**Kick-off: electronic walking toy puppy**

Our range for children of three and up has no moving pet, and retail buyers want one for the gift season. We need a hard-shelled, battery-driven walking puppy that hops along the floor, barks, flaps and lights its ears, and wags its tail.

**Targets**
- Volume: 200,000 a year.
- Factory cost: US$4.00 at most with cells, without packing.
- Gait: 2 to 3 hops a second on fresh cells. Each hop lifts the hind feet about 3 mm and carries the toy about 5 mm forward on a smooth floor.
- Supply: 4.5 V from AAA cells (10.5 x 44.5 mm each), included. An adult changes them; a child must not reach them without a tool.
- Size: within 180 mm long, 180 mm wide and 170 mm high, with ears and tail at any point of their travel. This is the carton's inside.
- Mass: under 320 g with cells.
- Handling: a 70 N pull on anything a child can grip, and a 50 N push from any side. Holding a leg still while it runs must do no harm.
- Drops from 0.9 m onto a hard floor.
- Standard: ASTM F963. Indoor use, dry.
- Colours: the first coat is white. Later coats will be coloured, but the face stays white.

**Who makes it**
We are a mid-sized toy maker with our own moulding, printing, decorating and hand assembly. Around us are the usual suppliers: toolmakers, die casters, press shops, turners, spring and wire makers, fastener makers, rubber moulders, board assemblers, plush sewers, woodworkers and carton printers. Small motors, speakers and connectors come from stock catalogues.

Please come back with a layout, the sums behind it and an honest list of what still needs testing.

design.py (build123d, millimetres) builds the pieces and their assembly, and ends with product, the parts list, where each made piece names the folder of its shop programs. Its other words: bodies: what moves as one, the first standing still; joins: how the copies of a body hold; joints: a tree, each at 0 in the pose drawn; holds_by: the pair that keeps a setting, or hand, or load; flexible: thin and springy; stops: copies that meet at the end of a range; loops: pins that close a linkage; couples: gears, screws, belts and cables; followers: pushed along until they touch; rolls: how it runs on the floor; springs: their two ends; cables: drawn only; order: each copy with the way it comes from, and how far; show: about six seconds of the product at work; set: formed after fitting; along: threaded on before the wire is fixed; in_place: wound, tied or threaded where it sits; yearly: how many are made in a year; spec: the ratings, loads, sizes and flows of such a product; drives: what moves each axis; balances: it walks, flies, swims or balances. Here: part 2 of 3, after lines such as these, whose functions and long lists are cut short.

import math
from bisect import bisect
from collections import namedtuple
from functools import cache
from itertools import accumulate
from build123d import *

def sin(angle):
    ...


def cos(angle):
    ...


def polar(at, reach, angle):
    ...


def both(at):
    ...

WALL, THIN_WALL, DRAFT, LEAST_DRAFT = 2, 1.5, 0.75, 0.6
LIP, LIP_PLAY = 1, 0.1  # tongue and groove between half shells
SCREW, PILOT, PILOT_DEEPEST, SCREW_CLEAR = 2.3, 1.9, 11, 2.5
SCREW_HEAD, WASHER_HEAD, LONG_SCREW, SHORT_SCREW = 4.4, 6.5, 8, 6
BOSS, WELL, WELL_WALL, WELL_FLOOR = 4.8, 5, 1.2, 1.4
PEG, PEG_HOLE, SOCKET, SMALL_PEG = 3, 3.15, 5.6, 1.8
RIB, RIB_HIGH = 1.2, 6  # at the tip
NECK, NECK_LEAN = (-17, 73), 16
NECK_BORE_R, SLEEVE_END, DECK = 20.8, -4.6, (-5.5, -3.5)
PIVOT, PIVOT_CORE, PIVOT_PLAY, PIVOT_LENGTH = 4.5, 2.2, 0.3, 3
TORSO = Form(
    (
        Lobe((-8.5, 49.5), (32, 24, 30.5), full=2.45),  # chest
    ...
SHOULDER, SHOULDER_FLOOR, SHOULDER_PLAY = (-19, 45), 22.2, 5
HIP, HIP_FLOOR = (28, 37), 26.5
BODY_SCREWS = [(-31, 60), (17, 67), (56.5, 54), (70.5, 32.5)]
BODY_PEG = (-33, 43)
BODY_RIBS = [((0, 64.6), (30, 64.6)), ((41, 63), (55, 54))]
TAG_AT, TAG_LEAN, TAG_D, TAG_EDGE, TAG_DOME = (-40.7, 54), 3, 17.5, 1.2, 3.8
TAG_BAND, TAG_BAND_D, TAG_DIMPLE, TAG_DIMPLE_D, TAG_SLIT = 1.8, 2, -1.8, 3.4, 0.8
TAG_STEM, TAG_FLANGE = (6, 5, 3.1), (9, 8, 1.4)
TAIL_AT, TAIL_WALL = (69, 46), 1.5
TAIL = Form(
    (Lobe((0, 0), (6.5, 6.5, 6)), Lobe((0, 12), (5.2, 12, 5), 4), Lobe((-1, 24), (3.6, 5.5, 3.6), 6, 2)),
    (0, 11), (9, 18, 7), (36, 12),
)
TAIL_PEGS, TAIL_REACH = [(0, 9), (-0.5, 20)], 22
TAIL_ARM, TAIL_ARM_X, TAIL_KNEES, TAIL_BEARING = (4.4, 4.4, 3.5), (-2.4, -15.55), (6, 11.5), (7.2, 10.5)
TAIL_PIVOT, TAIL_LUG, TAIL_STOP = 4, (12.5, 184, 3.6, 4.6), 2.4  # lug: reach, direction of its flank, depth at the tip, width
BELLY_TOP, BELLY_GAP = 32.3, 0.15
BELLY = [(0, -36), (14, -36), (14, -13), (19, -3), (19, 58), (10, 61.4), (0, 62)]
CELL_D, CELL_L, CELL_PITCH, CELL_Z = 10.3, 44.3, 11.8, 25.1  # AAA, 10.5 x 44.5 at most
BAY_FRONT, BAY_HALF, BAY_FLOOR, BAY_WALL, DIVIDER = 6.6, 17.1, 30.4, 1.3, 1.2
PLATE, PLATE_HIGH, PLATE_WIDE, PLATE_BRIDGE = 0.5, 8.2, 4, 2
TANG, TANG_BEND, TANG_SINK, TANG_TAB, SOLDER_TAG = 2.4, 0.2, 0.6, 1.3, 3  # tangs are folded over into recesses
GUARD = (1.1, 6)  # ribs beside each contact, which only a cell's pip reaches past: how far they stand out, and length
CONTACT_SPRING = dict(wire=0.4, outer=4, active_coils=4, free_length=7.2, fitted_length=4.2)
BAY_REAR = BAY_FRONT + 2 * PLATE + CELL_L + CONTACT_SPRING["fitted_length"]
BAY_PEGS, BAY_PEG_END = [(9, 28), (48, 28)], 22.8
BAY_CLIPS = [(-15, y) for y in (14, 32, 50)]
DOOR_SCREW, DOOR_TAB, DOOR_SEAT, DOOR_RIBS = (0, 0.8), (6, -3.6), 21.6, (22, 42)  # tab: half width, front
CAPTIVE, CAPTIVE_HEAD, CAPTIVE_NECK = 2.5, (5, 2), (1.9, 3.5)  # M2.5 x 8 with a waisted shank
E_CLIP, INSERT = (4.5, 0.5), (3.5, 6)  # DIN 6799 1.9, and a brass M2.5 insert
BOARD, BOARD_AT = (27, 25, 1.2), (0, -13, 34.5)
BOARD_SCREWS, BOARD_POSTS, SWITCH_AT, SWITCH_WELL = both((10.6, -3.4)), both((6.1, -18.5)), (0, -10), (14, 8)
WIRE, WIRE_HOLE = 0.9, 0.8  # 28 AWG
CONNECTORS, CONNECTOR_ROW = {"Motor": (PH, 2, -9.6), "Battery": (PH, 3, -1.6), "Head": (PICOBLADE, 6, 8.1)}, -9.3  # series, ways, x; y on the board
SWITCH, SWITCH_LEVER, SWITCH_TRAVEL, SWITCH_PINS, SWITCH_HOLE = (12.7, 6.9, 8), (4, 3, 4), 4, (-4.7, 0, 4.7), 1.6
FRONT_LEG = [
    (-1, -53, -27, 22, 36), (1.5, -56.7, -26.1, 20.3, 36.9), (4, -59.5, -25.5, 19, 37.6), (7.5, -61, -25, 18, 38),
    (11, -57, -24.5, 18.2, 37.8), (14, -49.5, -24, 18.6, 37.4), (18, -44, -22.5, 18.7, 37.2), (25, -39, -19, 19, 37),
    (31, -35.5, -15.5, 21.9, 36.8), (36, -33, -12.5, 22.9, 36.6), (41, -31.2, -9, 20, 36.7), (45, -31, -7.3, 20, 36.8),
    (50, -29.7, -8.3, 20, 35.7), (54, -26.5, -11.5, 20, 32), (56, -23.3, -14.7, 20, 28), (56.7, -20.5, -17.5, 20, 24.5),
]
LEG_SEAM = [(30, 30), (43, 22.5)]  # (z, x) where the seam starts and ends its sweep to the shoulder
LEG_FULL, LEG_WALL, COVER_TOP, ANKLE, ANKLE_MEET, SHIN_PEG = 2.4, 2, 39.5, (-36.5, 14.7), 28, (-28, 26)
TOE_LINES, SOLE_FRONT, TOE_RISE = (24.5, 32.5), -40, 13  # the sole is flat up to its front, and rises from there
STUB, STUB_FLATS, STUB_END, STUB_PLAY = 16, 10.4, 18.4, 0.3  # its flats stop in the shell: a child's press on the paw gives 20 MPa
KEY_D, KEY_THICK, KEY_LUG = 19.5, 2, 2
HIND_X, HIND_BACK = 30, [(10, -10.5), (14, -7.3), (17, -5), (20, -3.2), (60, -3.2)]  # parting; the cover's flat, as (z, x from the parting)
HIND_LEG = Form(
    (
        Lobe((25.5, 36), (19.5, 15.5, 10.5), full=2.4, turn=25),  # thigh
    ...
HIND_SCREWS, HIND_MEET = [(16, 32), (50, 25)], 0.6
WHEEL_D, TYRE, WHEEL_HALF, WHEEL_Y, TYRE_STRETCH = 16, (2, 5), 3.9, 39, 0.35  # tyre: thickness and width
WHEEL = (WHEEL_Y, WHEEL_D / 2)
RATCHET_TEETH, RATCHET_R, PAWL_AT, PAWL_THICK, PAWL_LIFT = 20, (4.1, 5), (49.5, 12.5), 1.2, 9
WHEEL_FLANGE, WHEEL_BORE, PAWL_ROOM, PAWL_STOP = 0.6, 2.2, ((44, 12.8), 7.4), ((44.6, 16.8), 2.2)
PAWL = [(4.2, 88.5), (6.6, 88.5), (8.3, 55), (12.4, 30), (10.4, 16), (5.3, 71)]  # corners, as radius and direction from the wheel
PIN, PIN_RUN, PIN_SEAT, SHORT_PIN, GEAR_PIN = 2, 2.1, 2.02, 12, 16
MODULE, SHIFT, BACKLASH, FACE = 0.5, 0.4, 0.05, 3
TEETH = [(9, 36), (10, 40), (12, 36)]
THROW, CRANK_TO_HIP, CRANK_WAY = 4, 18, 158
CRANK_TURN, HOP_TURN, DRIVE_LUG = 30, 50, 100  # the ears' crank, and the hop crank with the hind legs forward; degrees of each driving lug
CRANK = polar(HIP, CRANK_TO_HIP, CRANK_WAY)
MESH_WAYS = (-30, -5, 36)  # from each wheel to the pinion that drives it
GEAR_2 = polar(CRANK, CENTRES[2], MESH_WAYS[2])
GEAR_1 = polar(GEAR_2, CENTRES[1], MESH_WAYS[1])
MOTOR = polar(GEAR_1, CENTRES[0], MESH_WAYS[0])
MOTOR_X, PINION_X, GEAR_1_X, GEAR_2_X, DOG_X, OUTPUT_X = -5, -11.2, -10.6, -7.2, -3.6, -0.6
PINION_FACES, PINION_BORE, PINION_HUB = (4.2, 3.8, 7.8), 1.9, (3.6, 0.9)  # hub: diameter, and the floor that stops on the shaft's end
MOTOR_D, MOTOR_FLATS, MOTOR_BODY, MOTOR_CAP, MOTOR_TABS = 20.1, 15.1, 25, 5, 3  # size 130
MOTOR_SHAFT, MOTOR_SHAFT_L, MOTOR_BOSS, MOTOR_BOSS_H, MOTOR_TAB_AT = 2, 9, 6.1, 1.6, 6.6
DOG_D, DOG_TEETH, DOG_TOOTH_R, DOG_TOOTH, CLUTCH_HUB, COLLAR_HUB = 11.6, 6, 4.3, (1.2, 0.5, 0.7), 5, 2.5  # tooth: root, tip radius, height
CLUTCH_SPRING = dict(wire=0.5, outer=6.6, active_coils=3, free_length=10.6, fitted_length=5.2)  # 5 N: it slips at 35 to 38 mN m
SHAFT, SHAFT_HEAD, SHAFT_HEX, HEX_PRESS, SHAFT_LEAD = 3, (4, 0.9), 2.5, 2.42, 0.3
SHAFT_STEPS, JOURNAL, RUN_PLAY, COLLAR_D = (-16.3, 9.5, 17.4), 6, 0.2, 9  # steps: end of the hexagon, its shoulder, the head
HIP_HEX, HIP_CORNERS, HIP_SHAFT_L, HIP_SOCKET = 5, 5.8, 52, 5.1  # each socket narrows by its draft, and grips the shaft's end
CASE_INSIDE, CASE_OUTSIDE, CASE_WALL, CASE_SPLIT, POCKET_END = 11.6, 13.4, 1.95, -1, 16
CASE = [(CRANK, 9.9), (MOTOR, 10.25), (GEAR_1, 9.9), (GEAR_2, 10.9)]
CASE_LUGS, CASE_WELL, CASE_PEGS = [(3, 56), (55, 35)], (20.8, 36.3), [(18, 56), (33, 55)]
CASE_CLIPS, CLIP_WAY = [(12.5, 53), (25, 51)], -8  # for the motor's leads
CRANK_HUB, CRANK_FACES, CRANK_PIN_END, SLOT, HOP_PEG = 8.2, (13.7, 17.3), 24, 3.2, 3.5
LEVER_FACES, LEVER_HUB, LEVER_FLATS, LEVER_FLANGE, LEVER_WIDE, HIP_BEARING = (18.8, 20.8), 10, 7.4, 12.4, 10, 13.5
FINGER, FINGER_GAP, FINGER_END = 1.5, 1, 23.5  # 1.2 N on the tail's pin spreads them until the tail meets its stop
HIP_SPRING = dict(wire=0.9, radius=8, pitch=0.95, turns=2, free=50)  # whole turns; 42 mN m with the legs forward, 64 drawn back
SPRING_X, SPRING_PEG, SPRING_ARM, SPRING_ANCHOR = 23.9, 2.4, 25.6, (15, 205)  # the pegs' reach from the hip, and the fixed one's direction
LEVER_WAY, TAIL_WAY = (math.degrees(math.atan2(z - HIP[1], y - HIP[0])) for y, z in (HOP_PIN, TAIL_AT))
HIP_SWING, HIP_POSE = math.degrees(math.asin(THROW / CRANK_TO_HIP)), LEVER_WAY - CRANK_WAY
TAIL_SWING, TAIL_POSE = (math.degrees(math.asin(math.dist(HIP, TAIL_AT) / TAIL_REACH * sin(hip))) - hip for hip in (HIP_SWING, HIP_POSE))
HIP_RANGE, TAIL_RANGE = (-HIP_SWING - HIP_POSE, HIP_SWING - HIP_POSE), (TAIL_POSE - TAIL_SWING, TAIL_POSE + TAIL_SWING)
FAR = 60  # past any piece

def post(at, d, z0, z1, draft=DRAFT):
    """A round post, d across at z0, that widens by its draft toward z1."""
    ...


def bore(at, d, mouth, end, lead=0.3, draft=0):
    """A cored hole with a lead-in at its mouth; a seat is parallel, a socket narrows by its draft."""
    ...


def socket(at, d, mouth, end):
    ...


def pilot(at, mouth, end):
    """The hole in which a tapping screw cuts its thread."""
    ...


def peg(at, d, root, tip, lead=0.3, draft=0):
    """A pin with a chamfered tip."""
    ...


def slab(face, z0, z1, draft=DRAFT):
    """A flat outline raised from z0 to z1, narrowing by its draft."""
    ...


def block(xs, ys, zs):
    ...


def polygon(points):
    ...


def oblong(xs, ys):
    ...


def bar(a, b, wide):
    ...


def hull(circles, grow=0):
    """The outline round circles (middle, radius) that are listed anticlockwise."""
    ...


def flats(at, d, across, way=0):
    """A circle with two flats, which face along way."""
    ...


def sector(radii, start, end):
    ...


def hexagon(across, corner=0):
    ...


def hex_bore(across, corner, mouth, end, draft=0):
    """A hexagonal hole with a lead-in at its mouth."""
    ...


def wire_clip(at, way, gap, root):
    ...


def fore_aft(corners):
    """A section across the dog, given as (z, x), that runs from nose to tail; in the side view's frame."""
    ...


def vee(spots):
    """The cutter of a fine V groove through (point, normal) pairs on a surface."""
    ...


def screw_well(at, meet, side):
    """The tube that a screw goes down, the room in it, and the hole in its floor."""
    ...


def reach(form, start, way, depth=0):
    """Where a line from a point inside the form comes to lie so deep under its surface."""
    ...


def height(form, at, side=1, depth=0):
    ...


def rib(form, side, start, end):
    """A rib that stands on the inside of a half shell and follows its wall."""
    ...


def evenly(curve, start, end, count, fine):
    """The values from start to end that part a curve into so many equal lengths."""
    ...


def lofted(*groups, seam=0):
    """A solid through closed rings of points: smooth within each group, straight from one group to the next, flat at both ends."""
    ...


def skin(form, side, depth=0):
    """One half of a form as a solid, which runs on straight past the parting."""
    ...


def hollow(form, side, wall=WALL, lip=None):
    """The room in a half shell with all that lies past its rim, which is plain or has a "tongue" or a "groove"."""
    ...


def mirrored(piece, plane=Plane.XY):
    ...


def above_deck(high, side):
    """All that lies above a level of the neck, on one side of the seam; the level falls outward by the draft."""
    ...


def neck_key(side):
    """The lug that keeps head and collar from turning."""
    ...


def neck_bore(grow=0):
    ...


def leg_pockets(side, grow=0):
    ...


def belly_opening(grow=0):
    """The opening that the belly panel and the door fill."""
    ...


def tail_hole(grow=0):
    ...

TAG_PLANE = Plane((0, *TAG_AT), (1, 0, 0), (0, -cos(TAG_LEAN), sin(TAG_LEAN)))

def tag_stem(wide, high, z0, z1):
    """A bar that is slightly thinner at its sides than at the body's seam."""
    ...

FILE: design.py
def tag_notch(grow=0):
    wide, high, long = TAG_STEM
    return Plane.YZ.location.inverse() * TAG_PLANE.location * tag_stem(wide + 0.2 + 2 * grow, high + 0.2 + 2 * grow, -long - 1, 5)


def body_sockets(side):
    """The tubes that take the pegs of gearbox, battery bay and tail: place, mouth and bore."""
    sockets = [(at, CASE_OUTSIDE + 0.1, PEG_HOLE) for at in CASE_PEGS] + [(at, BAY_HALF + BAY_WALL + 0.65, PEG_HOLE) for at in BAY_PEGS]
    return [(at, side * mouth, d) for at, mouth, d in sockets + [(TAIL_AT, TAIL_BEARING[0], TAIL_PIVOT + PIVOT_PLAY)]]


def shell_depth(at, side, mouth, most=14):
    """Where a cored hole ends: at the wall, or as deep as its pin may be."""
    return side * min(abs(height(TORSO, at, side, WALL + 0.3)), HIP_FLOOR - WALL, abs(mouth) + most)


def tail_stop():
    """The rib that the tail's lug meets when the tail is pushed back, with a web to the screw boss above it and on to the roof."""
    far, way = TAIL_LUG[0], TAIL_LUG[1] + TAIL_RANGE[0] - 0.5
    near, middle, end = (polar(polar(TAIL_AT, r, way), TAIL_STOP / 2, way - 90) for r in (far - 5, far - 1.5, far + 0.5))
    boss = BODY_SCREWS[2]
    roof = bar(boss, polar(boss, 8, way - 90), TAIL_STOP)  # starts clear of the other half's tongue
    return [slab(bar(*ends, TAIL_STOP), 0.3, FAR / 2, -LEAST_DRAFT) for ends in ((near, end), (middle, boss))] + [slab(roof, WALL, FAR / 2, -LEAST_DRAFT)]


def shoulder_hole(side):
    """The stub turns in its round ends, and stops on its flats at both ends of the play."""
    ways = (91, 89 + SHOULDER_PLAY)
    return [slab(flats(SHOULDER, STUB + STUB_PLAY, STUB_FLATS + STUB_PLAY, way), side * STUB_END, side * (SHOULDER_FLOOR + 1), 0) for way in ways]


def body_shell(side):
    """The left half has the groove and the screw bosses, the right half the tongue and the screw wells."""
    wells = [screw_well(at, 0, side) for at in BODY_SCREWS if side < 0]
    with BuildPart() as room:
        add(hollow(TORSO, side, lip="groove" if side > 0 else "tongue"))
        add([above_deck(DECK[0], side), *leg_pockets(side, WALL)], mode=Mode.SUBTRACT)
        add(neck_bore())
        inside = [tube for tube, _ in wells] or [post(at, BOSS, 0, FAR, LEAST_DRAFT) for at in BODY_SCREWS]
        inside += [post(at, SOCKET - PEG_HOLE + d, mouth, side * FAR, LEAST_DRAFT) for at, mouth, d in body_sockets(side)]
        inside.append(post(BODY_PEG, SOCKET if side > 0 else PEG + 0.6, 0, side * FAR))
        inside.append(post(HIP, HIP_BEARING, side * (LEVER_FACES[1] + 0.2), side * HIP_FLOOR))
        inside.append(slab(flats(SHOULDER, STUB + 2 * WALL, STUB_FLATS + 2.4 * WALL, 90 + SHOULDER_PLAY / 2), side * (STUB_END + 0.2), side * SHOULDER_FLOOR, -DRAFT))
        if side > 0:
            inside += [*tail_stop(), peg(polar(HIP, *SPRING_ANCHOR), SPRING_PEG, HIP_FLOOR, SPRING_X - 1.8)]
        inside += [neck_key(side), *(rib(TORSO, side, *ends) for ends in BODY_RIBS)]
        inside.append(slab(bar(BODY_SCREWS[0], polar(BODY_SCREWS[0], 4, 90 + NECK_LEAN), BOSS - 1), 0, FAR / 2, -LEAST_DRAFT) if side > 0 else peg(BODY_PEG, PEG, -1, 3))
        add(inside, mode=Mode.SUBTRACT)
    with BuildPart() as shell:
        add(skin(TORSO, side))
        add(room.part, mode=Mode.SUBTRACT)
        add([above_deck(DECK[1], side), above_deck(DECK[0] - 0.1, -side), *leg_pockets(side), Plane.YZ.location.inverse() * belly_opening(), tail_hole(), tag_notch()], mode=Mode.SUBTRACT)
        holes = [cut for _, cuts in wells for cut in cuts] or [pilot(at, 0, shell_depth(at, side, 0)) for at in BODY_SCREWS]
        holes += [socket(at, d, mouth, shell_depth(at, side, mouth)) for at, mouth, d in body_sockets(side)]
        holes += [socket(HIP, LEVER_HUB + 0.3, side * (LEVER_FACES[1] + 0.2), side * (HIP_FLOOR + 1)), *shoulder_hole(side)]
        if side > 0:
            holes.append(socket(BODY_PEG, PEG_HOLE, 0, shell_depth(BODY_PEG, side, 0)))
        add(holes, mode=Mode.SUBTRACT)
    return shell.part


@cache
def make_body_left():
    return body_shell(1)


@cache
def make_body_right():
    return body_shell(-1)


def make_tag():
    """A bell: a dome with a band, a dimple and a slit. Its stem and flange are trapped in the chest."""
    wide, high, long = TAG_STEM
    rise = TAG_DOME - TAG_EDGE
    ball = (TAG_D**2 / 4 + rise**2) / 2 / rise
    middle = TAG_DOME - ball
    with BuildPart() as tag:
        add(post((0, 0), TAG_D, 0, TAG_DOME + 1, -2))
        add(Plane((0, 0, middle), (0, 0, -1), (1, 0, 0)) * Solid.make_sphere(ball), mode=Mode.INTERSECT)
        add(Plane.YZ * fore_aft([(0.15, -TAG_D / 2 - 1), (0, 0), (0.15, TAG_D / 2 + 1), (-1, TAG_D), (-1, -TAG_D)]), mode=Mode.SUBTRACT)
        band = Plane((0, TAG_BAND, middle), (0, 0, -1), (0, 1, 0)) * Solid.make_torus(math.sqrt(ball**2 - TAG_BAND**2) - 0.35, TAG_BAND_D / 2)
        add(band & post((0, 0), TAG_D - 0.3, 0.5, FAR, 0))
        add(Plane((0, TAG_DIMPLE, TAG_DOME + 1.2), (0, 0, 1), (1, 0, 0)) * Solid.make_sphere(TAG_DIMPLE_D * 0.65), mode=Mode.SUBTRACT)
        slit = block((-TAG_SLIT / 2, TAG_SLIT / 2), (-TAG_D, TAG_DIMPLE), (0.5, FAR))
        add(slit - Plane.YZ * post((0, middle), 2 * ball - 1, -1, 1, 0), mode=Mode.SUBTRACT)
        add([tag_stem(wide, high, -long, 1), tag_stem(*TAG_FLANGE[:2], -long - TAG_FLANGE[2], -long)])
        add(slab(oblong((1.4 - wide / 2, wide / 2 - 1.4), (1.4 - high / 2, high / 2 - 1.4)), -long - TAG_FLANGE[2], 1.2), mode=Mode.SUBTRACT)
    return tag.part


def tail_arm():
    """The corners of the arm that reaches from the tail's root round the gearbox to the right hip lever."""
    along, (inner, outer) = (0, *TAIL_KNEES, TAIL_REACH), TAIL_ARM_X
    return [Vector(*polar((0, 0), -far, TAIL_WAY - TAIL_POSE), x) for far, x in zip(along, (inner, inner, outer, outer))]


def tail_half(side):
    """The right half has the arm, the left half the lug that takes a push on the tail to the body."""
    (mouth, end), (far, way, deep, wide) = TAIL_BEARING, TAIL_LUG
    tip = polar((0, 0), far, way)
    with BuildPart() as room:
        add(hollow(TAIL, side, TAIL_WALL))
        add([post(at, 3.6, side * 0.03, side * FAR) for at in TAIL_PEGS], mode=Mode.SUBTRACT)
        if side < 0:
            add([peg(at, SMALL_PEG, -1, 1.8) for at in TAIL_PEGS], mode=Mode.SUBTRACT)
        else:
            add(slab(bar(*(polar((0, 0), r, way + 30) for r in (-far, far)), WALL), 0.2, far, -DRAFT), mode=Mode.SUBTRACT)  # rib behind the lug
    with BuildPart() as half:
        add(skin(TAIL, side))
        add([post((0, 0), TAIL_PIVOT + 1.6, side * (mouth - 0.2), 0), peg((0, 0), TAIL_PIVOT, 0, side * end)])
        if side > 0:
            add(slab(polygon([(0, 0), tip, polar(tip, deep, way + 90), polar((0, 0), 2 * deep, way + 80)]), 0.2, wide))
        if side < 0:
            corners = tail_arm()
            for a, b, d in zip(corners, corners[1:], TAIL_ARM):
                add(Solid.make_cylinder(d / 2, (b - a).length, Plane(a, z_dir=b - a)))
                add(Pos(b) * Solid.make_sphere(d / 2 + 0.04))
            add(peg(tuple(corners[-1])[:2], PEG, TAIL_ARM_X[1], -LEVER_FACES[1] - 0.5))
        add(room.part, mode=Mode.SUBTRACT)
        if side > 0:
            add([bore(at, SMALL_PEG + 0.05, 0.03, 2.1) for at in TAIL_PEGS], mode=Mode.SUBTRACT)
    return half.part


def make_tail_left():
    return tail_half(1)


def make_tail_right():
    return tail_half(-1)


# Belly panel, battery bay and door: in the dog's own frame


@cache
def belly(depth=0):
    """The torso's underside as a solid, so deep under its surface."""
    start, (ra, rb, rc) = (TORSO.pole[0], BELLY_TOP + 8, 0), TORSO.spread
    spot = lambda t, dip: reach(TORSO, start, (ra * cos(t) * cos(dip), -0.75 * rb * sin(dip), rc * sin(t) * cos(dip)), depth)
    return lofted([[Vector(x, y, z) for y, z, x in (spot(t, dip) for t in range(3, 360, 6))] for dip in range(0, 90, 4)])


CELLS = [-CELL_PITCH, 0, CELL_PITCH]
BAY_TOP, BAY_PARTING = BAY_FLOOR + BAY_WALL, BAY_PEGS[0][1]
SWITCH_TOP = BOARD_AT[2] - SWITCH[2] - 0.1
# Contact plates, as (x, y of the back, the way they face); a single plate's tang takes a wire
SINGLE_PLATES = [(CELL_PITCH, BAY_FRONT, 1), (-CELL_PITCH, BAY_REAR, -1)]
DOUBLE_PLATES = [(-CELL_PITCH / 2, BAY_FRONT, 1), (CELL_PITCH / 2, BAY_REAR, -1)]
CONTACTS = [(x, y, way) for x in CELLS for y, way in ((BAY_FRONT, 1), (BAY_REAR, -1))]
DOOR_HEAD = DOOR_SEAT - 1.2
INSERT_AT = DOOR_SEAT + E_CLIP[1] + 0.2


def plate_place(x, y, way):
    return Plane((x, y, BAY_FLOOR), (-way, 0, 0), (0, way, 0)).location


def bay_outline(grow=0):
    return oblong((-BAY_HALF - grow, BAY_HALF + grow), (BAY_FRONT - grow, BAY_REAR + grow))


def door_tab(grow=0):
    half, front = DOOR_TAB
    return hull([((s * (half - 3), y), 3) for s, y in ((-1, front + 3), (1, front + 3), (1, BAY_FRONT + 3), (-1, BAY_FRONT + 3))], grow)


def panel_wells(grow=0):
    """The recesses for the switch's lever and for the door's tab."""
    well = Pos(SWITCH_AT) * oblong(*((-size / 2 - grow, size / 2 + grow) for size in SWITCH_WELL))
    return [slab(well, SWITCH_TOP - THIN_WALL + grow, 10, -1), slab(door_tab(BELLY_GAP + grow), DOOR_SEAT + grow, 10, -1)]


@cache
def make_belly_panel():
    """The front of the belly, and behind it the battery bay."""
    (proud, long), hole_end = GUARD, DOOR_HEAD + LONG_SCREW + 0.6
    travel, across = SWITCH_LEVER[0] + SWITCH_TRAVEL, SWITCH_LEVER[1]
    with BuildPart() as room:
        add(belly(WALL))
        add(panel_wells(THIN_WALL) + [post(at, BOSS, BOARD_AT[2], 10) for at in BOARD_SCREWS], mode=Mode.SUBTRACT)
        add([post(at, PEG, BOARD_AT[2], 10) for at in BOARD_POSTS], mode=Mode.SUBTRACT)
        add(slab(hull([(DOOR_SCREW, INSERT[0]), ((0, BAY_FRONT), THIN_WALL)]), hole_end + 1, 10, -DRAFT), mode=Mode.SUBTRACT)
        add(slab(bay_outline(BAY_WALL + 0.05), BAY_TOP, 10, -DRAFT), mode=Mode.SUBTRACT)
        gussets = [oblong((s * (BAY_HALF - BAY_WALL), s * BAY_HALF), (BELLY[3][1], BAY_FRONT)) for s in (1, -1)]
        add([slab(gusset, BAY_FLOOR, 10, -DRAFT) for gusset in gussets], mode=Mode.SUBTRACT)
    with BuildPart() as bay:
        add([slab(bay_outline(BAY_WALL), BAY_PARTING, z) for z in (10, BAY_TOP)])
        add(belly(WALL + 0.6), mode=Mode.INTERSECT)
        add([Plane.YZ * peg(at, PEG, s * BAY_HALF, s * BAY_PEG_END) for at in BAY_PEGS for s in (1, -1)])
        add([rib for at in BAY_CLIPS for rib in wire_clip(at, 90, WIRE + 0.1, BAY_TOP)])
    with BuildPart() as cells:
        add(slab(bay_outline(), BAY_FLOOR, 10, -DRAFT))
        ribs = [oblong((x - DIVIDER / 2, x + DIVIDER / 2), (BAY_FRONT + 6, BAY_REAR - 6)) for x in (-CELL_PITCH / 2, CELL_PITCH / 2)]
        add([slab(rib, BAY_FLOOR + 0.1, CELL_Z - 1.5) for rib in ribs], mode=Mode.SUBTRACT)
        gap = PLATE_WIDE / 2 + 0.1
        guards = [oblong((x + s * gap, x + s * (gap + RIB)), (y - way, y + way * proud)) for x, y, way in CONTACTS for s in (1, -1)]
        add([slab(guard, BAY_FLOOR + 0.1, BAY_FLOOR - long, LEAST_DRAFT) for guard in guards], mode=Mode.SUBTRACT)
    with BuildPart() as panel:
        add(belly_opening(-BELLY_GAP) & block((-FAR, FAR), (-FAR, BAY_FRONT + 1), (0, FAR)))
        add(belly(), mode=Mode.INTERSECT)
        add([post(at, d, BOARD_AT[2], BELLY_TOP - 2) for places, d in ((BOARD_SCREWS, BOSS), (BOARD_POSTS, PEG)) for at in places])
        add(room.part, mode=Mode.SUBTRACT)
        add(block((-FAR, FAR), (BAY_FRONT - 0.3, FAR), (0, FAR)), mode=Mode.SUBTRACT)
        add(bay.part)
        add([cells.part, *panel_wells()], mode=Mode.SUBTRACT)
        holes = [pilot(at, BOARD_AT[2], BOARD_AT[2] - SHORT_SCREW) for at in BOARD_SCREWS]
        holes += [post(DOOR_SCREW, E_CLIP[0] + 0.7, INSERT_AT, DOOR_SEAT - 1), post(DOOR_SCREW, INSERT[0], INSERT_AT, hole_end, -LEAST_DRAFT)]
        holes.append(Pos(SWITCH_AT) * block((-travel / 2 - 0.3, travel / 2 + 0.3), (-across / 2 - 0.3, across / 2 + 0.3), (SWITCH_TOP - 2, FAR)))
        slot, recess = TANG / 2 + 0.05, TANG / 2 + 0.3
        holes += [plate_place(*at) * block((-slot, slot), (-1, 3), (0, PLATE + 0.1)) for at in CONTACTS]
        holes += [plate_place(*at) * block((-recess, recess), (BAY_WALL - TANG_SINK, 3), (-SOLDER_TAG, PLATE + 0.1)) for at in CONTACTS]
        add(holes, mode=Mode.SUBTRACT)
    return panel.part


DOOR_TONGUE = (6, BAY_REAR + BAY_WALL + 2.4, BELLY[-1][1] + 1.4, 21.3)  # half width, root, tip and underside


@cache
def make_battery_door():
    """A tongue hooks over the body shells at the rear, and a captive screw holds the tab at the front."""
    half, root, tip, under = DOOR_TONGUE
    with BuildPart() as room:
        add(belly(WALL))
        ribs = [oblong((-BAY_HALF + 0.6, BAY_HALF - 0.6), (y - DIVIDER / 2, y + DIVIDER / 2)) for y in DOOR_RIBS]
        add([slab(rib, CELL_Z - CELL_D / 2 - 0.15, 5, -LEAST_DRAFT) for rib in ribs], mode=Mode.SUBTRACT)
        add(block((-FAR, FAR), (-FAR, DOOR_SCREW[1] + CAPTIVE_HEAD[0] / 2 + THIN_WALL), (0, FAR)), mode=Mode.SUBTRACT)  # pad for the screw
    with BuildPart() as door:
        add(belly_opening(-BELLY_GAP) & block((-FAR, FAR), (BAY_FRONT, 2 * FAR), (0, FAR)))
        add(slab(door_tab(), DOOR_SEAT, 10, 0))
        add(room.part, mode=Mode.SUBTRACT)
        add(belly_opening(-BELLY_GAP) & block((-half, half), (root, tip), (10, under + THIN_WALL)))
        add(belly(), mode=Mode.INTERSECT)
        add(block((-half, half), (root, tip), (under, under + THIN_WALL)))
        add([post(DOOR_SCREW, CAPTIVE + 0.2, 10, FAR, 0), post(DOOR_SCREW, CAPTIVE_HEAD[0] + 0.6, DOOR_HEAD, 10)], mode=Mode.SUBTRACT)
    return door.part


def contact_plate(strips, tab, folded):
    """Stiff strips that slide in between the guard ribs. Their tangs pass slots in the bay's floor and are folded over."""
    top, outer, span = BAY_WALL, TANG_BEND + PLATE, strips[-1] - strips[0] + PLATE_WIDE
    flat = top - outer + math.pi / 2 * (TANG_BEND + PLATE / 2) + tab - TANG_BEND
    with BuildPart() as plate:
        with BuildSketch() as outline:
            with Locations([(x, 0) for x in strips]):
                Rectangle(PLATE_WIDE, PLATE_HIGH, align=(Align.CENTER, Align.MAX))
                Rectangle(TANG, top - outer if folded else flat, align=(Align.CENTER, Align.MIN))
            with Locations((0, -PLATE_HIGH)):
                Rectangle(span, PLATE_BRIDGE, align=(Align.CENTER, Align.MIN))
            fillet(outline.vertices().group_by(Axis.Y)[0], 1)
        extrude(amount=PLATE)
        for x in strips if folded else ():
            with BuildSketch(Plane.YZ.offset(x)):
                with Locations((top - outer, -TANG_BEND)):
                    add(sector((TANG_BEND, outer), 0, 90))
                add(oblong((top - PLATE, top), (-tab, -TANG_BEND)))
            extrude(amount=TANG / 2, both=True)
    return plate.part


def make_single_contact(folded=True):
    return contact_plate([0], SOLDER_TAG, folded)


def make_double_contact(folded=True):
    return contact_plate([-CELL_PITCH / 2, CELL_PITCH / 2], TANG_TAB, folded)


def coil(wire, outer, fitted_length, **_):
    with BuildPart() as spring:
        with BuildSketch():
            Circle(outer / 2)
            Circle(outer / 2 - wire, mode=Mode.SUBTRACT)
        extrude(amount=fitted_length)
    return spring.part


def make_contact_spring():
    return coil(**CONTACT_SPRING)


def pins_of(name):
    """Where a connector's pins stand on the board."""
    series, ways, x = CONNECTORS[name]
    return [(x + series.pitch * (k - (ways - 1) / 2), CONNECTOR_ROW) for k in range(ways)]


def make_main_board():
    with BuildPart() as board:
        with BuildSketch():
            RectangleRounded(*BOARD[:2], 1.5)
            with Locations([(x - BOARD_AT[0], y - BOARD_AT[1]) for x, y in BOARD_SCREWS]):
                Circle(SCREW_CLEAR / 2, mode=Mode.SUBTRACT)
            with Locations([(SWITCH_AT[0] + x - BOARD_AT[0], SWITCH_AT[1] - BOARD_AT[1]) for x in SWITCH_PINS]):
                Circle(SWITCH_HOLE / 2, mode=Mode.SUBTRACT)
            for name, (series, *_) in CONNECTORS.items():
                with Locations(pins_of(name)):
                    Circle(series.hole / 2, mode=Mode.SUBTRACT)
        extrude(amount=BOARD[2])
    return board.part


# Front legs


def leg_seam(z):
    (z0, x0), (z1, x1) = LEG_SEAM
    t = min(max((z - z0) / (z1 - z0), 0), 1)
    return x0 + (x1 - x0) * t * t * (3 - 2 * t)


def leg_row(z, wall=0):
    """The leg's front, rear, inner and outer side at a height, so deep under its surface."""
    if wall:
        near = [(leg_row(z + wall * sin(t)), wall * cos(t)) for t in range(-75, 90, 15)]
        return [s * max(s * row[i] + step for row, step in near) for i, s in enumerate((1, -1, 1, -1))]
    k = min(max(bisect([row[0] for row in FRONT_LEG], z), 1), len(FRONT_LEG) - 1)
    low, high = FRONT_LEG[k - 1 : k + 1]
    return [a + (b - a) * (z - low[0]) / (high[0] - low[0]) for a, b in zip(low[1:], high[1:])]


def leg_ring(z, side, wall=0):
    """The section of the outer shell or of the cover, completed by its own mirror image."""
    (front, rear, inner, outer), seam = leg_row(z, wall), leg_seam(z)
    long, wide = (rear - front) / 2, max(outer - seam if side > 0 else seam - inner, 1)
    fullness = lambda t: (abs(cos(t)) ** LEG_FULL + abs(sin(t)) ** LEG_FULL) ** (-1 / LEG_FULL)
    return [Vector(front + long + long * fullness(t) * cos(t), z, seam + wide * fullness(t) * sin(t)) for t in range(0, 360, 12)]


@cache
def leg_body(side, wall=0):
    top = FRONT_LEG[-1][0] - wall if side > 0 else COVER_TOP + 2 - 3 * wall
    heights = sorted(z for z in [row[0] for row in FRONT_LEG] + [28, 33.5, 38.5] if z < top - 0.6) + [top]
    if wall:
        heights = evenly(lambda z: (z, *leg_row(z, wall)), wall - 0.6, top, 17, 60)
    return lofted([leg_ring(z, side, wall) for z in heights], seam=(22 if side > 0 else 7) + bool(wall))


def leg_side(side, sole=0, shift=0):
    """All that lies on one side of the leg's seam and above its sole, which rises from the seam by the draft."""
    (z0, x0), (z1, x1) = LEG_SEAM
    spot = lambda z, x: (-2 * FAR, z, x + side * shift)
    sweep = Edge.make_bezier(spot(z0, x0), spot((2 * z0 + z1) / 3, x0), spot((z0 + 2 * z1) / 3, x1), spot(z1, x1))
    out = x0 + side * FAR / 2
    rest = [spot(z1, x1), spot(2 * FAR, x1), spot(2 * FAR, out), spot(sole + FAR / 2 * sin(DRAFT), out), spot(sole, x0), spot(z0, x0)]
    return Solid.extrude(Face(Wire([sweep, *map(Edge.make_line, rest, rest[1:])])), (4 * FAR, 0, 0))


def under_toe(depth=0):
    """All that lies under the sole where it rises to the toe."""
    seam, half, way = LEG_SEAM[0][1], FAR / 2, Vector(-cos(TOE_RISE), sin(TOE_RISE))
    corners = [(0, 0), (half * sin(DRAFT), half), (-FAR, half), (-FAR, -half), (half * sin(DRAFT), -half)]
    return Solid.extrude(polygon([Vector(SOLE_FRONT, z + depth, seam + x) - way * half for z, x in corners]), way * 2 * FAR)


def toe_line(x, side):
    """A groove over the top of the paw."""
    spots = []
    for z, *_ in FRONT_LEG[2:6]:
        (front, rear, inner, outer), seam = leg_row(z), leg_seam(z)
        across = abs(x - seam) / (outer - seam if side > 0 else seam - inner)
        spots.append(Vector((front + rear) / 2 - (rear - front) / 2 * (1 - across**LEG_FULL) ** (1 / LEG_FULL), z, x))
    path, skin_face = Edge.make_spline(spots), leg_body(side).faces().sort_by(SortBy.AREA)[-1]
    on_skin = [skin_face.closest_points(path.position_at(k / 8))[0] for k in range(9)]
    return vee([(p, skin_face.normal_at(p)) for p in on_skin])


def stub_pockets(at, inset=0):
    """The two hollows of a leg's stub, on either side of the web that takes its screw."""
    inside = flats(at, STUB - 2 * (WALL + inset), STUB_FLATS - 2 * (WALL + inset), 90)
    return (inside - bar(polar(at, -STUB, 90), polar(at, STUB, 90), BOSS + 2 * inset)).faces()

@cache
def make_front_leg_left():
    seam, stub, skin_x = LEG_SEAM[0][1], flats(SHOULDER, STUB, STUB_FLATS, 90), leg_row(SHOULDER[1])[3]
    with BuildPart() as room:
        add((leg_body(1, LEG_WALL) - under_toe(LEG_WALL)) & leg_side(1, LEG_WALL, -0.5))
        add([post(ANKLE, BOSS, ANKLE_MEET, FAR), post(SHIN_PEG, SOCKET, seam - 1, FAR)], mode=Mode.SUBTRACT)
    with BuildPart() as tube:
        add(slab(stub, STUB_END, skin_x, -LEAST_DRAFT))
        add([slab(pocket, STUB_END, skin_x, LEAST_DRAFT) for pocket in stub_pockets(SHOULDER)], mode=Mode.SUBTRACT)
    with BuildPart() as leg:
        add(leg_body(1) & leg_side(1))
        add([room.part - tube.part, toe_line(TOE_LINES[1], 1), under_toe()], mode=Mode.SUBTRACT)
        add([post(ANKLE, BOSS, ANKLE_MEET, seam + 1), tube.part & block((-FAR, FAR), (0, FAR), (0, SHOULDER_FLOOR + WALL))])
        holes = [pilot(ANKLE, ANKLE_MEET, ANKLE_MEET + LONG_SCREW - 0.8), socket(SHIN_PEG, PEG_HOLE, seam, seam + 4.8)]
        add(holes + [pilot(SHOULDER, STUB_END, skin_x)], mode=Mode.SUBTRACT)
    return leg.part


@cache
def make_front_cover_left():
    seam, (tube, well) = LEG_SEAM[0][1], screw_well(ANKLE, ANKLE_MEET, -1)
    with BuildPart() as room:
        add((leg_body(-1, LEG_WALL) - under_toe(LEG_WALL)) & leg_side(-1, LEG_WALL, -0.5))
        add([tube, post(SHIN_PEG, PEG + 1.2, seam + 1, 0)], mode=Mode.SUBTRACT)
    with BuildPart() as cover:
        add(leg_body(-1) & leg_side(-1, 0, 0.03))
        add(fore_aft([(COVER_TOP - 5.5, 0), (COVER_TOP - 5.5, LEG_SEAM[1][1]), (COVER_TOP, LEG_SEAM[1][1]), (COVER_TOP, FAR), (FAR, FAR), (FAR, 0)]), mode=Mode.SUBTRACT)
        add([room.part, toe_line(TOE_LINES[0], -1), under_toe()], mode=Mode.SUBTRACT)
        add(peg(SHIN_PEG, PEG, seam - 1, seam + 3.5, draft=LEAST_DRAFT))
        add(well, mode=Mode.SUBTRACT)
    return cover.part


def make_front_leg_right():
    return mirrored(make_front_leg_left())


def make_front_cover_right():
    return mirrored(make_front_cover_left())


def make_shoulder_key():
    """A plate that keeps the leg on: it is keyed into the stub's hollows and screwed to it inside the body."""
    with BuildPart() as key:
        add(post((0, 0), KEY_D, STUB_END, STUB_END - KEY_THICK, -DRAFT))
        add([slab(lug, STUB_END, STUB_END + KEY_LUG, 3) for lug in stub_pockets((0, 0), 0.05)])
        add(post((0, 0), SCREW_CLEAR, 0, FAR, 0), mode=Mode.SUBTRACT)
    return key.part


# Hind legs


def behind_cover(depth=0):
    """What is taken off the cover's round back, so that it lies flat against the body."""
    return fore_aft([(-5, -FAR), (-5, HIND_BACK[0][1] + depth), *((z, x + depth) for z, x in HIND_BACK), (FAR, -FAR)])


def wheel_slot(grow=0):
    half = WHEEL_HALF + 0.2 + grow
    return post(WHEEL, WHEEL_D + 1.2 + 2 * grow, 0, half, -1) + post(WHEEL, WHEEL_D + 1.2 + 2 * grow, 0, -half, -1)


def foot_seats(side):
    face = side * (WHEEL_HALF + 0.2)
    return [post(at, BOSS, face, side * FAR) for at in (WHEEL, PAWL_AT)], [bore(at, PIN_SEAT, face, side * (SHORT_PIN / 2 + 0.1)) for at in (WHEEL, PAWL_AT)]


HIP_STUB = HIND_X + 1


@cache
def make_hind_leg_left():
    seats, seat_holes = foot_seats(1)
    with BuildPart() as room:
        add(hollow(HIND_LEG, 1, lip="groove"))
        add([post(at, BOSS, HIND_MEET, FAR) for at in HIND_SCREWS] + [post(HIP, BOSS + 1, HIP_STUB - HIND_X, FAR), *seats], mode=Mode.SUBTRACT)
        add(post(*PAWL_STOP, WHEEL_HALF - 2 * PAWL_THICK, FAR), mode=Mode.SUBTRACT)  # keeps the pawl from flipping over
    with BuildPart() as leg:
        add(skin(HIND_LEG, 1))
        add(room.part, mode=Mode.SUBTRACT)
        add(wheel_slot(), mode=Mode.SUBTRACT)
        holes = [pilot(at, HIND_MEET, HIND_MEET + SHORT_SCREW - 0.8) for at in HIND_SCREWS]
        add(holes + seat_holes + [pilot(HIP, HIP_STUB - HIND_X, HIP_STUB - HIND_X + LONG_SCREW - 0.8)], mode=Mode.SUBTRACT)
    return leg.part


@cache
def make_hind_cover_left():
    seats, seat_holes = foot_seats(-1)
    wells = [screw_well(at, HIND_MEET, -1) for at in HIND_SCREWS]
    with BuildPart() as room:
        add(hollow(HIND_LEG, -1, lip="tongue"))
        add(behind_cover(WALL), mode=Mode.SUBTRACT)
        add(post(*PAWL_ROOM, -WHEEL_HALF - 0.35, 0))  # the right leg's pawl lifts in here
        add([tube for tube, _ in wells] + seats + [post(HIP, LEVER_HUB + 3.4, HIP_STUB - HIND_X - 0.1, -FAR)], mode=Mode.SUBTRACT)
    with BuildPart() as cover:
        add(skin(HIND_LEG, -1))
        add(room.part, mode=Mode.SUBTRACT)
        add([behind_cover(), wheel_slot()], mode=Mode.SUBTRACT)
        window = slab(flats(HIP, LEVER_HUB - 0.05, LEVER_FLATS + 0.05, LEVER_WAY + 90), HIND_BACK[-1][1] - 0.1, 2, LEAST_DRAFT)
        add([cut for _, cuts in wells for cut in cuts] + seat_holes + [window], mode=Mode.SUBTRACT)
    return cover.part


def make_hind_leg_right():
    return mirrored(make_hind_leg_left())


def make_hind_cover_right():
    return mirrored(make_hind_cover_left())


def make_wheel():
    """The tyre's hub, with the ratchet that lets it roll forward only; a flange keeps the tyre off the pawl."""
    rim, half, pitch = WHEEL_D - 2 * TYRE[0], TYRE[1] / 2, 360 / RATCHET_TEETH
    with BuildPart() as wheel:
        add([post((0, 0), rim, half, -half, -LEAST_DRAFT), post((0, 0), rim + 1.4, half, half - WHEEL_FLANGE, 0)])
        with BuildSketch(Plane.XY.offset(half)):
            Polygon(*(polar((0, 0), r, 90 + k * pitch) for k in range(RATCHET_TEETH) for r in RATCHET_R), align=None)
        extrude(amount=WHEEL_HALF - half - 0.1)
        add(post((0, 0), rim - 2.8, half - 1.2, -half - 1), mode=Mode.SUBTRACT)
        add([post((0, 0), PIN + 2.2, z, half) for z in (WHEEL_HALF, -WHEEL_HALF)])
        add(post((0, 0), WHEEL_BORE, -FAR, FAR, 0), mode=Mode.SUBTRACT)
    return wheel.part


def make_tyre():
    with BuildPart() as tyre:
        Cylinder(WHEEL_D / 2, TYRE[1] - WHEEL_FLANGE)
        fillet(tyre.edges().filter_by(GeomType.CIRCLE), 1.2)
        add(post((0, 0), WHEEL_D - 2 * TYRE[0] - TYRE_STRETCH, TYRE[1] / 2, -TYRE[1] / 2, -LEAST_DRAFT), mode=Mode.SUBTRACT)
    return tyre.part


def make_pawl():
    wheel = tuple(Vector(WHEEL) - Vector(PAWL_AT))
    with BuildPart() as pawl:  # it drops into the ratchet by its own weight
        add(post((0, 0), PIN + 2.4, WHEEL_HALF, -WHEEL_HALF, -DRAFT))
        with BuildSketch(Plane.XY.offset(WHEEL_HALF)):
            Polygon(*(polar(wheel, *corner) for corner in PAWL[::-1]), align=None)
        extrude(amount=-PAWL_THICK)
        add(post((0, 0), WHEEL_BORE, -FAR, FAR, 0), mode=Mode.SUBTRACT)
    return pawl.part




def gear_outline(teeth):
    """Involute teeth of 20 degrees, the first along x. Pinions are shifted out and wheels in, so the centres stay."""
    shift, addendum = (SHIFT, 0.8) if teeth < 17 else (-SHIFT, 1)
    pitch = MODULE * teeth / 2
    base, root, tip = pitch * cos(20), pitch + MODULE * (shift - 1.25), pitch + MODULE * (shift + addendum)
    involute = lambda r: math.sqrt(max((r / base) ** 2 - 1, 0)) - math.acos(min(base / r, 1))
    half = lambda r: math.degrees((math.pi / 2 + 2 * shift * sin(20) / cos(20) - BACKLASH / MODULE) / teeth + involute(pitch) - involute(r))
    radii, edges = [root + (tip - root) * k / 4 for k in range(5)], []
    for k in range(teeth):
        at = lambda r, side, turn=0: polar((0, 0), r, 360 * (k + turn) / teeth + side * half(r))
        edges += [Edge.make_spline([at(r, side) for r in radii]) for side in (-1, 1)]
        edges.append(Edge.make_three_point_arc(at(tip, -1), at(tip, 0), at(tip, 1)))
        edges.append(Edge.make_three_point_arc(at(root, 1), at(root, 0, 0.5), at(root, -1, 1)))
    return Face(Wire(edges))


def gear_phases():
    """How far gear 2, gear 1 and the motor's pinion are turned when the output wheel has a tooth along y."""
    phases = [0]
    for (small, big), way in zip(TEETH[::-1], MESH_WAYS[::-1]):
        phases.append((way + 180 + 180 / small + (way - phases[-1]) * big / small) % 360)
    return phases[1:]


def make_pinion():
    """Its hub lengthens the press fit to 7 mm."""
    (hub, floor), shaft_end = PINION_HUB, MOTOR_X - MOTOR_SHAFT_L - PINION_X
    with BuildPart() as pinion:
        extrude(gear_outline(TEETH[0][0]), PINION_FACES[0], dir=(0, 0, 1))
        add(post((0, 0), hub, 0, shaft_end - floor, -DRAFT))
        add(bore((0, 0), PINION_BORE, PINION_FACES[0], shaft_end, 0.2), mode=Mode.SUBTRACT)
    return pinion.part


def compound_gear(stage):
    """The wheel of one stage with the pinion of the next; the wheel is cored out from below."""
    wheel, pinion = TEETH[stage][1], TEETH[stage + 1][0]
    with BuildPart() as gear:
        extrude(gear_outline(wheel), FACE, dir=(0, 0, 1))
        extrude(Pos(0, 0, FACE) * gear_outline(pinion), PINION_FACES[stage + 1], dir=(0, 0, 1))
        with BuildSketch():
            Circle(MODULE * wheel / 2 - 2.3)
            Circle(PIN / 2 + THIN_WALL, mode=Mode.SUBTRACT)
        extrude(amount=FACE - THIN_WALL, mode=Mode.SUBTRACT)
        add(post((0, 0), PIN_RUN, -1, FAR, 0), mode=Mode.SUBTRACT)
    return gear.part


def make_first_gear():
    return compound_gear(0)


def make_second_gear():
    return compound_gear(1)


def dog_teeth(z, grow=0):
    root, tip, high = DOG_TOOTH
    return [Pos(*polar((0, 0), DOG_TOOTH_R, 360 * k / DOG_TEETH), z) * Solid.make_cone(root + grow, tip + grow, high + grow) for k in range(DOG_TEETH)]


def make_output_gear():
    """Loose on the dog's sleeve: the spring presses its dimples onto the dog's teeth, and it slips when a leg is held."""
    with BuildPart() as gear:
        extrude(gear_outline(TEETH[2][1]), FACE, dir=(0, 0, 1))
        add(dog_teeth(0, 0.03) + [post((0, 0), CLUTCH_HUB + 0.1, -1, FAR, 0)], mode=Mode.SUBTRACT)
    return gear.part


SPRING_END = OUTPUT_X + FACE + CLUTCH_SPRING["fitted_length"]


def make_clutch_dog():
    """It is pressed on until its sleeve meets the collar, which sets the spring's length."""
    thick, long = OUTPUT_X - DOG_X, SPRING_END - COLLAR_HUB - DOG_X
    with BuildPart() as dog:
        add([post((0, 0), DOG_D, 0, thick, -DRAFT), post((0, 0), CLUTCH_HUB, thick, long, -LEAST_DRAFT)])
        add(dog_teeth(thick))
        add(hex_bore(HEX_PRESS + 2 * long * sin(LEAST_DRAFT), CRANK_TURN, long, 0, LEAST_DRAFT), mode=Mode.SUBTRACT)
    return dog.part


def make_clutch_spring():
    return coil(**CLUTCH_SPRING)


def make_spring_collar():
    """It is pressed against the shaft's shoulder. The lug in its cup pushes the hop crank, and lets it run ahead."""
    floor, top, flank = SHAFT_STEPS[1] - SPRING_END, CASE_INSIDE - 0.15 - SPRING_END, HOP_TURN - DRIVE_LUG / 2
    with BuildPart() as collar:
        add([post((0, 0), COLLAR_D, 0, top, -DRAFT), post((0, 0), CLUTCH_HUB, 0, -COLLAR_HUB, -LEAST_DRAFT)])
        add(post((0, 0), JOURNAL + 0.4, floor, top), mode=Mode.SUBTRACT)
        add(slab(sector((SHAFT / 2 + RUN_PLAY, JOURNAL / 2 + 0.5), flank - DRIVE_LUG, flank), floor, top))
        add(hex_bore(HEX_PRESS, CRANK_TURN, floor, -COLLAR_HUB), mode=Mode.SUBTRACT)
    return collar.part


def rod_stock(d, long, lead):
    with BuildPart() as rod:
        Cylinder(d / 2, long)
        chamfer(rod.edges().filter_by(GeomType.CIRCLE), lead)
    return rod.part


def make_crankshaft():
    """A hexagon keys collar, dog and the ears' crank; the hop crank turns on the round neck, under the head."""
    (end, shoulder, neck), (head, high) = SHAFT_STEPS, SHAFT_HEAD
    with BuildPart() as shaft:
        add(slab(hexagon(SHAFT_HEX), shoulder, end, 0) & peg((0, 0), SHAFT, shoulder, end, SHAFT_LEAD))
        add([post((0, 0), SHAFT, shoulder, neck, 0), peg((0, 0), head, neck, neck + high, 0.2)])
    return shaft.part


def make_hip_shaft():
    with BuildPart() as shaft:
        add(rod_stock(HIP_CORNERS, HIP_SHAFT_L, 2 * SHAFT_LEAD))
        add(slab(hexagon(HIP_HEX), -FAR, FAR, 0), mode=Mode.INTERSECT)
    return shaft.part


def crank_arm(hub_from, pin, pin_end):
    """An arm with its pin, on a hub that runs in the gearbox's wall."""
    inner, outer = CRANK_FACES
    with BuildPart() as arm:
        add(slab(hull([((0, 0), JOURNAL / 2 + 1), ((THROW, 0), pin / 2 + 1.1)]), inner, outer))
        add([post((0, 0), JOURNAL, inner, hub_from, -LEAST_DRAFT), peg((THROW, 0), pin, inner, pin_end)])
        add(post((THROW, 0), 1.4, inner, outer - 1.2, 0), mode=Mode.SUBTRACT)
    return arm.part


def make_crank():
    """It works the ears, and is pressed on until the shaft meets the floor of its bore."""
    with BuildPart() as crank:
        add(crank_arm(CRANK_HUB, PEG, CRANK_PIN_END))
        add(hex_bore(HEX_PRESS, 0, CRANK_HUB, -SHAFT_STEPS[0]), mode=Mode.SUBTRACT)
    return crank.part


def make_hop_crank():
    """It alone works the hips. It is loose on the shaft, and driven only by the lug on its hub."""
    face, bore_d = CASE_INSIDE + 0.05, SHAFT + RUN_PLAY
    with BuildPart() as crank:
        add(crank_arm(face, HOP_PEG, LEVER_FACES[1] - 0.1))
        add(slab(sector((bore_d / 2, JOURNAL / 2 - 0.05), -DRIVE_LUG / 2, DRIVE_LUG / 2), face, SHAFT_STEPS[1] + 0.2, 0))
        add(bore((0, 0), bore_d, CRANK_FACES[1], face, 0.15), mode=Mode.SUBTRACT)
    return crank.part


def lever_arm():
    """The slot for the hop crank's pin, and a nose that stops on the gearbox's front socket when the legs are forward."""
    near, far = CRANK_TO_HIP - THROW - 0.2, CRANK_TO_HIP + THROW + 0.2
    nose = polar(tuple(Vector(CASE_PEGS[0]) - Vector(HIP)), (SOCKET + LEVER_WIDE / 2) / 2 + 0.15, LEVER_WAY + 90)
    with BuildSketch() as arm:
        add(hull([((0, 0), LEVER_FLANGE / 2), (polar((0, 0), far, LEVER_WAY), LEVER_WIDE / 2)]))
        with Locations(nose):
            Circle(LEVER_WIDE / 4)
        with Locations(polar((0, 0), CRANK_TO_HIP, LEVER_WAY)):
            SlotCenterToCenter(far - near, HOP_PEG + RUN_PLAY, rotation=LEVER_WAY, mode=Mode.SUBTRACT)
    return arm.sketch


def tail_fingers():
    """Two springy fingers that curl round the hub and hold the tail's pin between them; they spread when the tail is forced."""
    ring, from_hub = LEVER_FLANGE / 2 + FINGER_GAP, (Align.MIN, Align.CENTER)
    with BuildSketch() as fingers:
        for grow, mode in ((FINGER, Mode.ADD), (0, Mode.SUBTRACT)):
            Circle(ring + grow, mode=mode)
            Rectangle(FINGER_END, SLOT + 2 * grow, align=from_hub, mode=mode)
        fillet([corner for corner in fingers.vertices() if corner.X < ring + FINGER and corner.X > 0], FINGER_GAP)
        Circle(LEVER_FLANGE / 2)
        Rectangle(ring + FINGER / 2, 2 * FINGER, rotation=180, align=from_hub)
    return Rot(0, 0, TAIL_WAY + HIP_POSE) * fingers.sketch


def hip_lever(side):
    """Its hub keys the leg and is screwed to it through the shell, from the floor of the shaft's socket."""
    (inner, outer), shoulder = (side * x for x in LEVER_FACES), side * (HIND_X + HIND_BACK[-1][1])
    with BuildPart() as lever:
        with BuildSketch(Plane.XY.offset(inner)):
            add(lever_arm() if side > 0 else tail_fingers())
        extrude(amount=outer - inner)
        add(post((0, 0), LEVER_HUB, outer, shoulder, -LEAST_DRAFT))
        add(slab(flats((0, 0), LEVER_HUB - 0.15, LEVER_FLATS, LEVER_WAY + 90), shoulder, side * HIP_STUB, LEAST_DRAFT))
        if side > 0:
            add(peg(polar((0, 0), SPRING_ARM, LEVER_WAY), SPRING_PEG, inner, outer + 2.2))
        holes = [hex_bore(HIP_SOCKET, 0, inner, side * HIP_SHAFT_L / 2, LEAST_DRAFT), post((0, 0), SCREW_CLEAR, inner, side * FAR, 0)]
        add(holes + [post((0, 0), SCREW_HEAD + 0.3, side * (HIP_STUB - WELL_FLOOR), inner, LEAST_DRAFT)], mode=Mode.SUBTRACT)
    return lever.part


def spring_legs():
    """The hip spring's wire: where it meets the coil, how far it is wound, and the length of its fixed and its moving leg."""
    offset = HIP_SPRING["radius"] + (HIP_SPRING["wire"] + SPRING_PEG) / 2
    fixed, moving = (math.degrees(math.acos(offset / far)) for far in (SPRING_ANCHOR[0], SPRING_ARM))
    start = SPRING_ANCHOR[1] + fixed
    wound = (LEVER_WAY - moving - start) % 360 + 360 * HIP_SPRING["turns"]
    return start, wound, [far * sin(way) + SPRING_PEG for far, way in ((SPRING_ANCHOR[0], fixed), (SPRING_ARM, moving))]


def spring_path():
    """The fixed leg, the coil and the moving leg."""
    (start, wound, (fixed, moving)), pitch = spring_legs(), HIP_SPRING["pitch"]
    inward = Plane((0, 0, SPRING_X), (cos(start), sin(start), 0), (0, 0, -1))
    coil = inward * Edge.make_helix(pitch, pitch * wound / 360, HIP_SPRING["radius"], lefthand=True)
    come, go = (Vector(polar((0, 0), far, start + turn + 90)) for far, turn in ((fixed, 0), (moving, wound)))
    return Edge.make_line(coil @ 0 - come, coil @ 0), coil, Edge.make_line(coil @ 1, coil @ 1 + go)


def make_hip_spring():
    """It lies round the left hip bearing, between a peg of the shell and a peg of the lever."""
    with BuildPart() as spring:
        for path in spring_path():
            with BuildSketch(Plane(path @ 0, z_dir=tuple(path % 0)[:2] + (0,))):
                Circle(HIP_SPRING["wire"] / 2)
            sweep(path=path, is_frenet=True)
    return spring.part


def make_hip_lever_left():
    return hip_lever(1)


def make_hip_lever_right():
    return hip_lever(-1)


GEAR_PINS = [(GEAR_1, GEAR_1_X, 1, -12.3), (GEAR_2, GEAR_2_X, 2, -9.5)]  # place, the gear's lower face and stage, the pin's lower end
LUG_D, HIP_HOLE = 6.4, 6.2


def motor_pocket(grow=0):
    return flats(MOTOR, MOTOR_D + 0.2 + 2 * grow, MOTOR_FLATS + 0.2 + 2 * grow, MESH_WAYS[0])


def case_half(side):
    """The tub that both gearbox halves have, with its pegs for the body shells."""
    with BuildPart() as tub:
        add(slab(hull(CASE, CASE_WALL), CASE_SPLIT, side * CASE_OUTSIDE))
        chamfer(tub.faces().sort_by(Axis.Z)[-(side > 0)].edges(), 1)
        add([peg(at, PEG, side * CASE_INSIDE, side * (CASE_OUTSIDE + 4), draft=LEAST_DRAFT) for at in CASE_PEGS])
        add(slab(hull(CASE), CASE_SPLIT, side * CASE_INSIDE), mode=Mode.SUBTRACT)
    return tub.part


def case_lugs(z0, z1, d, web):
    """Screw lugs outside the case, each tied to the wall."""
    near = [hull(CASE, LIP + 0.3).outer_wire().closest_points(Vector(at))[0] for at in CASE_LUGS]
    return [post(at, d, z0, z1, -DRAFT) + slab(bar(at, tuple(p), web), z0, z1) for at, p in zip(CASE_LUGS, near)]


@cache
def make_gearbox_right():
    tube, well = screw_well(CASE_WELL, CASE_SPLIT, -1)
    with BuildPart() as seat:  # takes the motor's boss; open toward the first gear
        add(post(MOTOR, MOTOR_BOSS + 4, MOTOR_X, -CASE_INSIDE - 0.1))
        add([post(MOTOR, MOTOR_BOSS + 0.02, -CASE_INSIDE - 1, 0, LEAST_DRAFT), post(GEAR_1, MODULE * TEETH[0][1] + 1.2, -CASE_INSIDE - 1, 0, 1.5)], mode=Mode.SUBTRACT)
    with BuildPart() as bearing:  # takes the crank's hub, and the dog's back clear of the second gear
        add(post(CRANK, JOURNAL + 3.4, DOG_X - 0.15, -CASE_INSIDE - 0.1))
        add(post(GEAR_2, MODULE * TEETH[1][1] + 1.6, GEAR_2_X - 0.5, 0, 1.5), mode=Mode.SUBTRACT)
    with BuildPart() as half:
        add(case_half(-1))
        add(slab(hull(CASE, LIP - LIP_PLAY), CASE_SPLIT, CASE_SPLIT + LIP, 0) - slab(hull(CASE), CASE_SPLIT, CASE_SPLIT + LIP, 0))
        add([seat.part, tube & block((0, FAR), (0, FAR), (-CASE_INSIDE - 0.5, 0)), *case_lugs(CASE_SPLIT, CASE_SPLIT - WELL_FLOOR, LUG_D, LUG_D - 1)])
        add([post(at, BOSS, x - 0.2, -CASE_INSIDE - 0.1) for at, x, *_ in GEAR_PINS] + [bearing.part])
        holes = [bore(at, PIN_SEAT, x - 0.2, end - 0.1) for at, x, _, end in GEAR_PINS] + [post(at, SCREW_CLEAR, -FAR, FAR, 0) for at in CASE_LUGS]
        holes += [post(CRANK, JOURNAL + RUN_PLAY - 0.05, -CASE_OUTSIDE - 0.1, 0, LEAST_DRAFT), bore(HIP, HIP_HOLE, -CASE_OUTSIDE, -CASE_INSIDE), post(MOTOR, PINION_HUB[0] + 0.6, -FAR, 0, 0)]
        add(holes + well, mode=Mode.SUBTRACT)
    return half.part


MOTOR_END = MOTOR_X + MOTOR_BODY + 0.1


@cache
def make_gearbox_left():
    """The motor's can lies in a pocket of this half, and a strap across its end cap holds it in."""
    tops = [x + FACE + PINION_FACES[stage] + 0.2 for _, x, stage, _ in GEAR_PINS]
    strap = bar(polar(MOTOR, -FAR / 4, MESH_WAYS[0]), polar(MOTOR, FAR / 4, MESH_WAYS[0]), MOTOR_BOSS + 3)
    with BuildPart() as half:
        add(case_half(1))
        add(slab(hull(CASE, LIP), CASE_SPLIT, CASE_SPLIT + LIP + LIP_PLAY, 0), mode=Mode.SUBTRACT)
        add([slab(motor_pocket(THIN_WALL), CASE_INSIDE + 0.5, end) for end in (POCKET_END, CASE_INSIDE - 5)])
        add(slab(motor_pocket(THIN_WALL - 0.15), POCKET_END, MOTOR_END + THIN_WALL) & slab(strap, POCKET_END, MOTOR_END + THIN_WALL))
        add([post(at, BOSS, top, CASE_INSIDE + 0.1) for (at, *_), top in zip(GEAR_PINS, tops)] + [post(CASE_WELL, BOSS, CASE_SPLIT, CASE_INSIDE + 0.1)])
        add(case_lugs(CASE_SPLIT, CASE_SPLIT + LONG_SCREW, BOSS + 0.2, THIN_WALL))
        add([rib for at in CASE_CLIPS for rib in wire_clip(at, CLIP_WAY, 2 * WIRE + 0.1, CASE_OUTSIDE)])
        add(slab(bar(CASE_WELL, polar(CASE_WELL, 3.2, -90), BOSS - 0.2), CASE_SPLIT + LIP + LIP_PLAY, CASE_INSIDE + 0.1, -DRAFT))
        add(slab(motor_pocket(-0.05), MOTOR_END, CASE_SPLIT, -DRAFT), mode=Mode.SUBTRACT)
        holes = [socket(at, PIN_SEAT + 0.1, top, end + GEAR_PIN + 0.1) for (at, _, _, end), top in zip(GEAR_PINS, tops)]
        holes += [pilot(at, CASE_SPLIT, CASE_INSIDE) for at in (*CASE_LUGS, CASE_WELL)]
        holes += [bore(CRANK, JOURNAL + RUN_PLAY, CASE_OUTSIDE, 0, 0.2), bore(HIP, HIP_HOLE, CASE_OUTSIDE, CASE_INSIDE), post(MOTOR, MOTOR_BOSS + 0.2, MOTOR_END - 1, FAR, 0)]
        add(holes, mode=Mode.SUBTRACT)
    return half.part


# Bought parts


def make_motor():
    with BuildPart() as motor:  # its flats face y
        add(slab(flats((0, 0), MOTOR_D, MOTOR_FLATS, 90), 0, MOTOR_CAP - MOTOR_BODY, 0))
        fillet(motor.faces().sort_by(Axis.Z)[-1].edges(), 0.9)
        add(slab(flats((0, 0), MOTOR_D - 1, MOTOR_FLATS - 1, 90), MOTOR_CAP - MOTOR_BODY, -MOTOR_BODY, 0))
        add([post((0, 0), MOTOR_BOSS, 0, MOTOR_BOSS_H, 0), post((0, 0), MOTOR_BOSS, -MOTOR_BODY, -MOTOR_BODY - MOTOR_TABS / 2, 0)])
        Cylinder(MOTOR_SHAFT / 2 + 0.02, 2 * MOTOR_BOSS_H + 2, mode=Mode.SUBTRACT)
        with Locations(both((MOTOR_TAB_AT, 0))), Locations((0, 0, -MOTOR_BODY)):
            Box(0.4, 2, MOTOR_TABS, align=(Align.CENTER, Align.CENTER, Align.MAX))
    return motor.part


def make_motor_shaft():
    with BuildPart() as shaft:
        add(peg((0, 0), MOTOR_SHAFT, -MOTOR_BOSS_H - 0.9, MOTOR_SHAFT_L, 0.2))
    return shaft.part
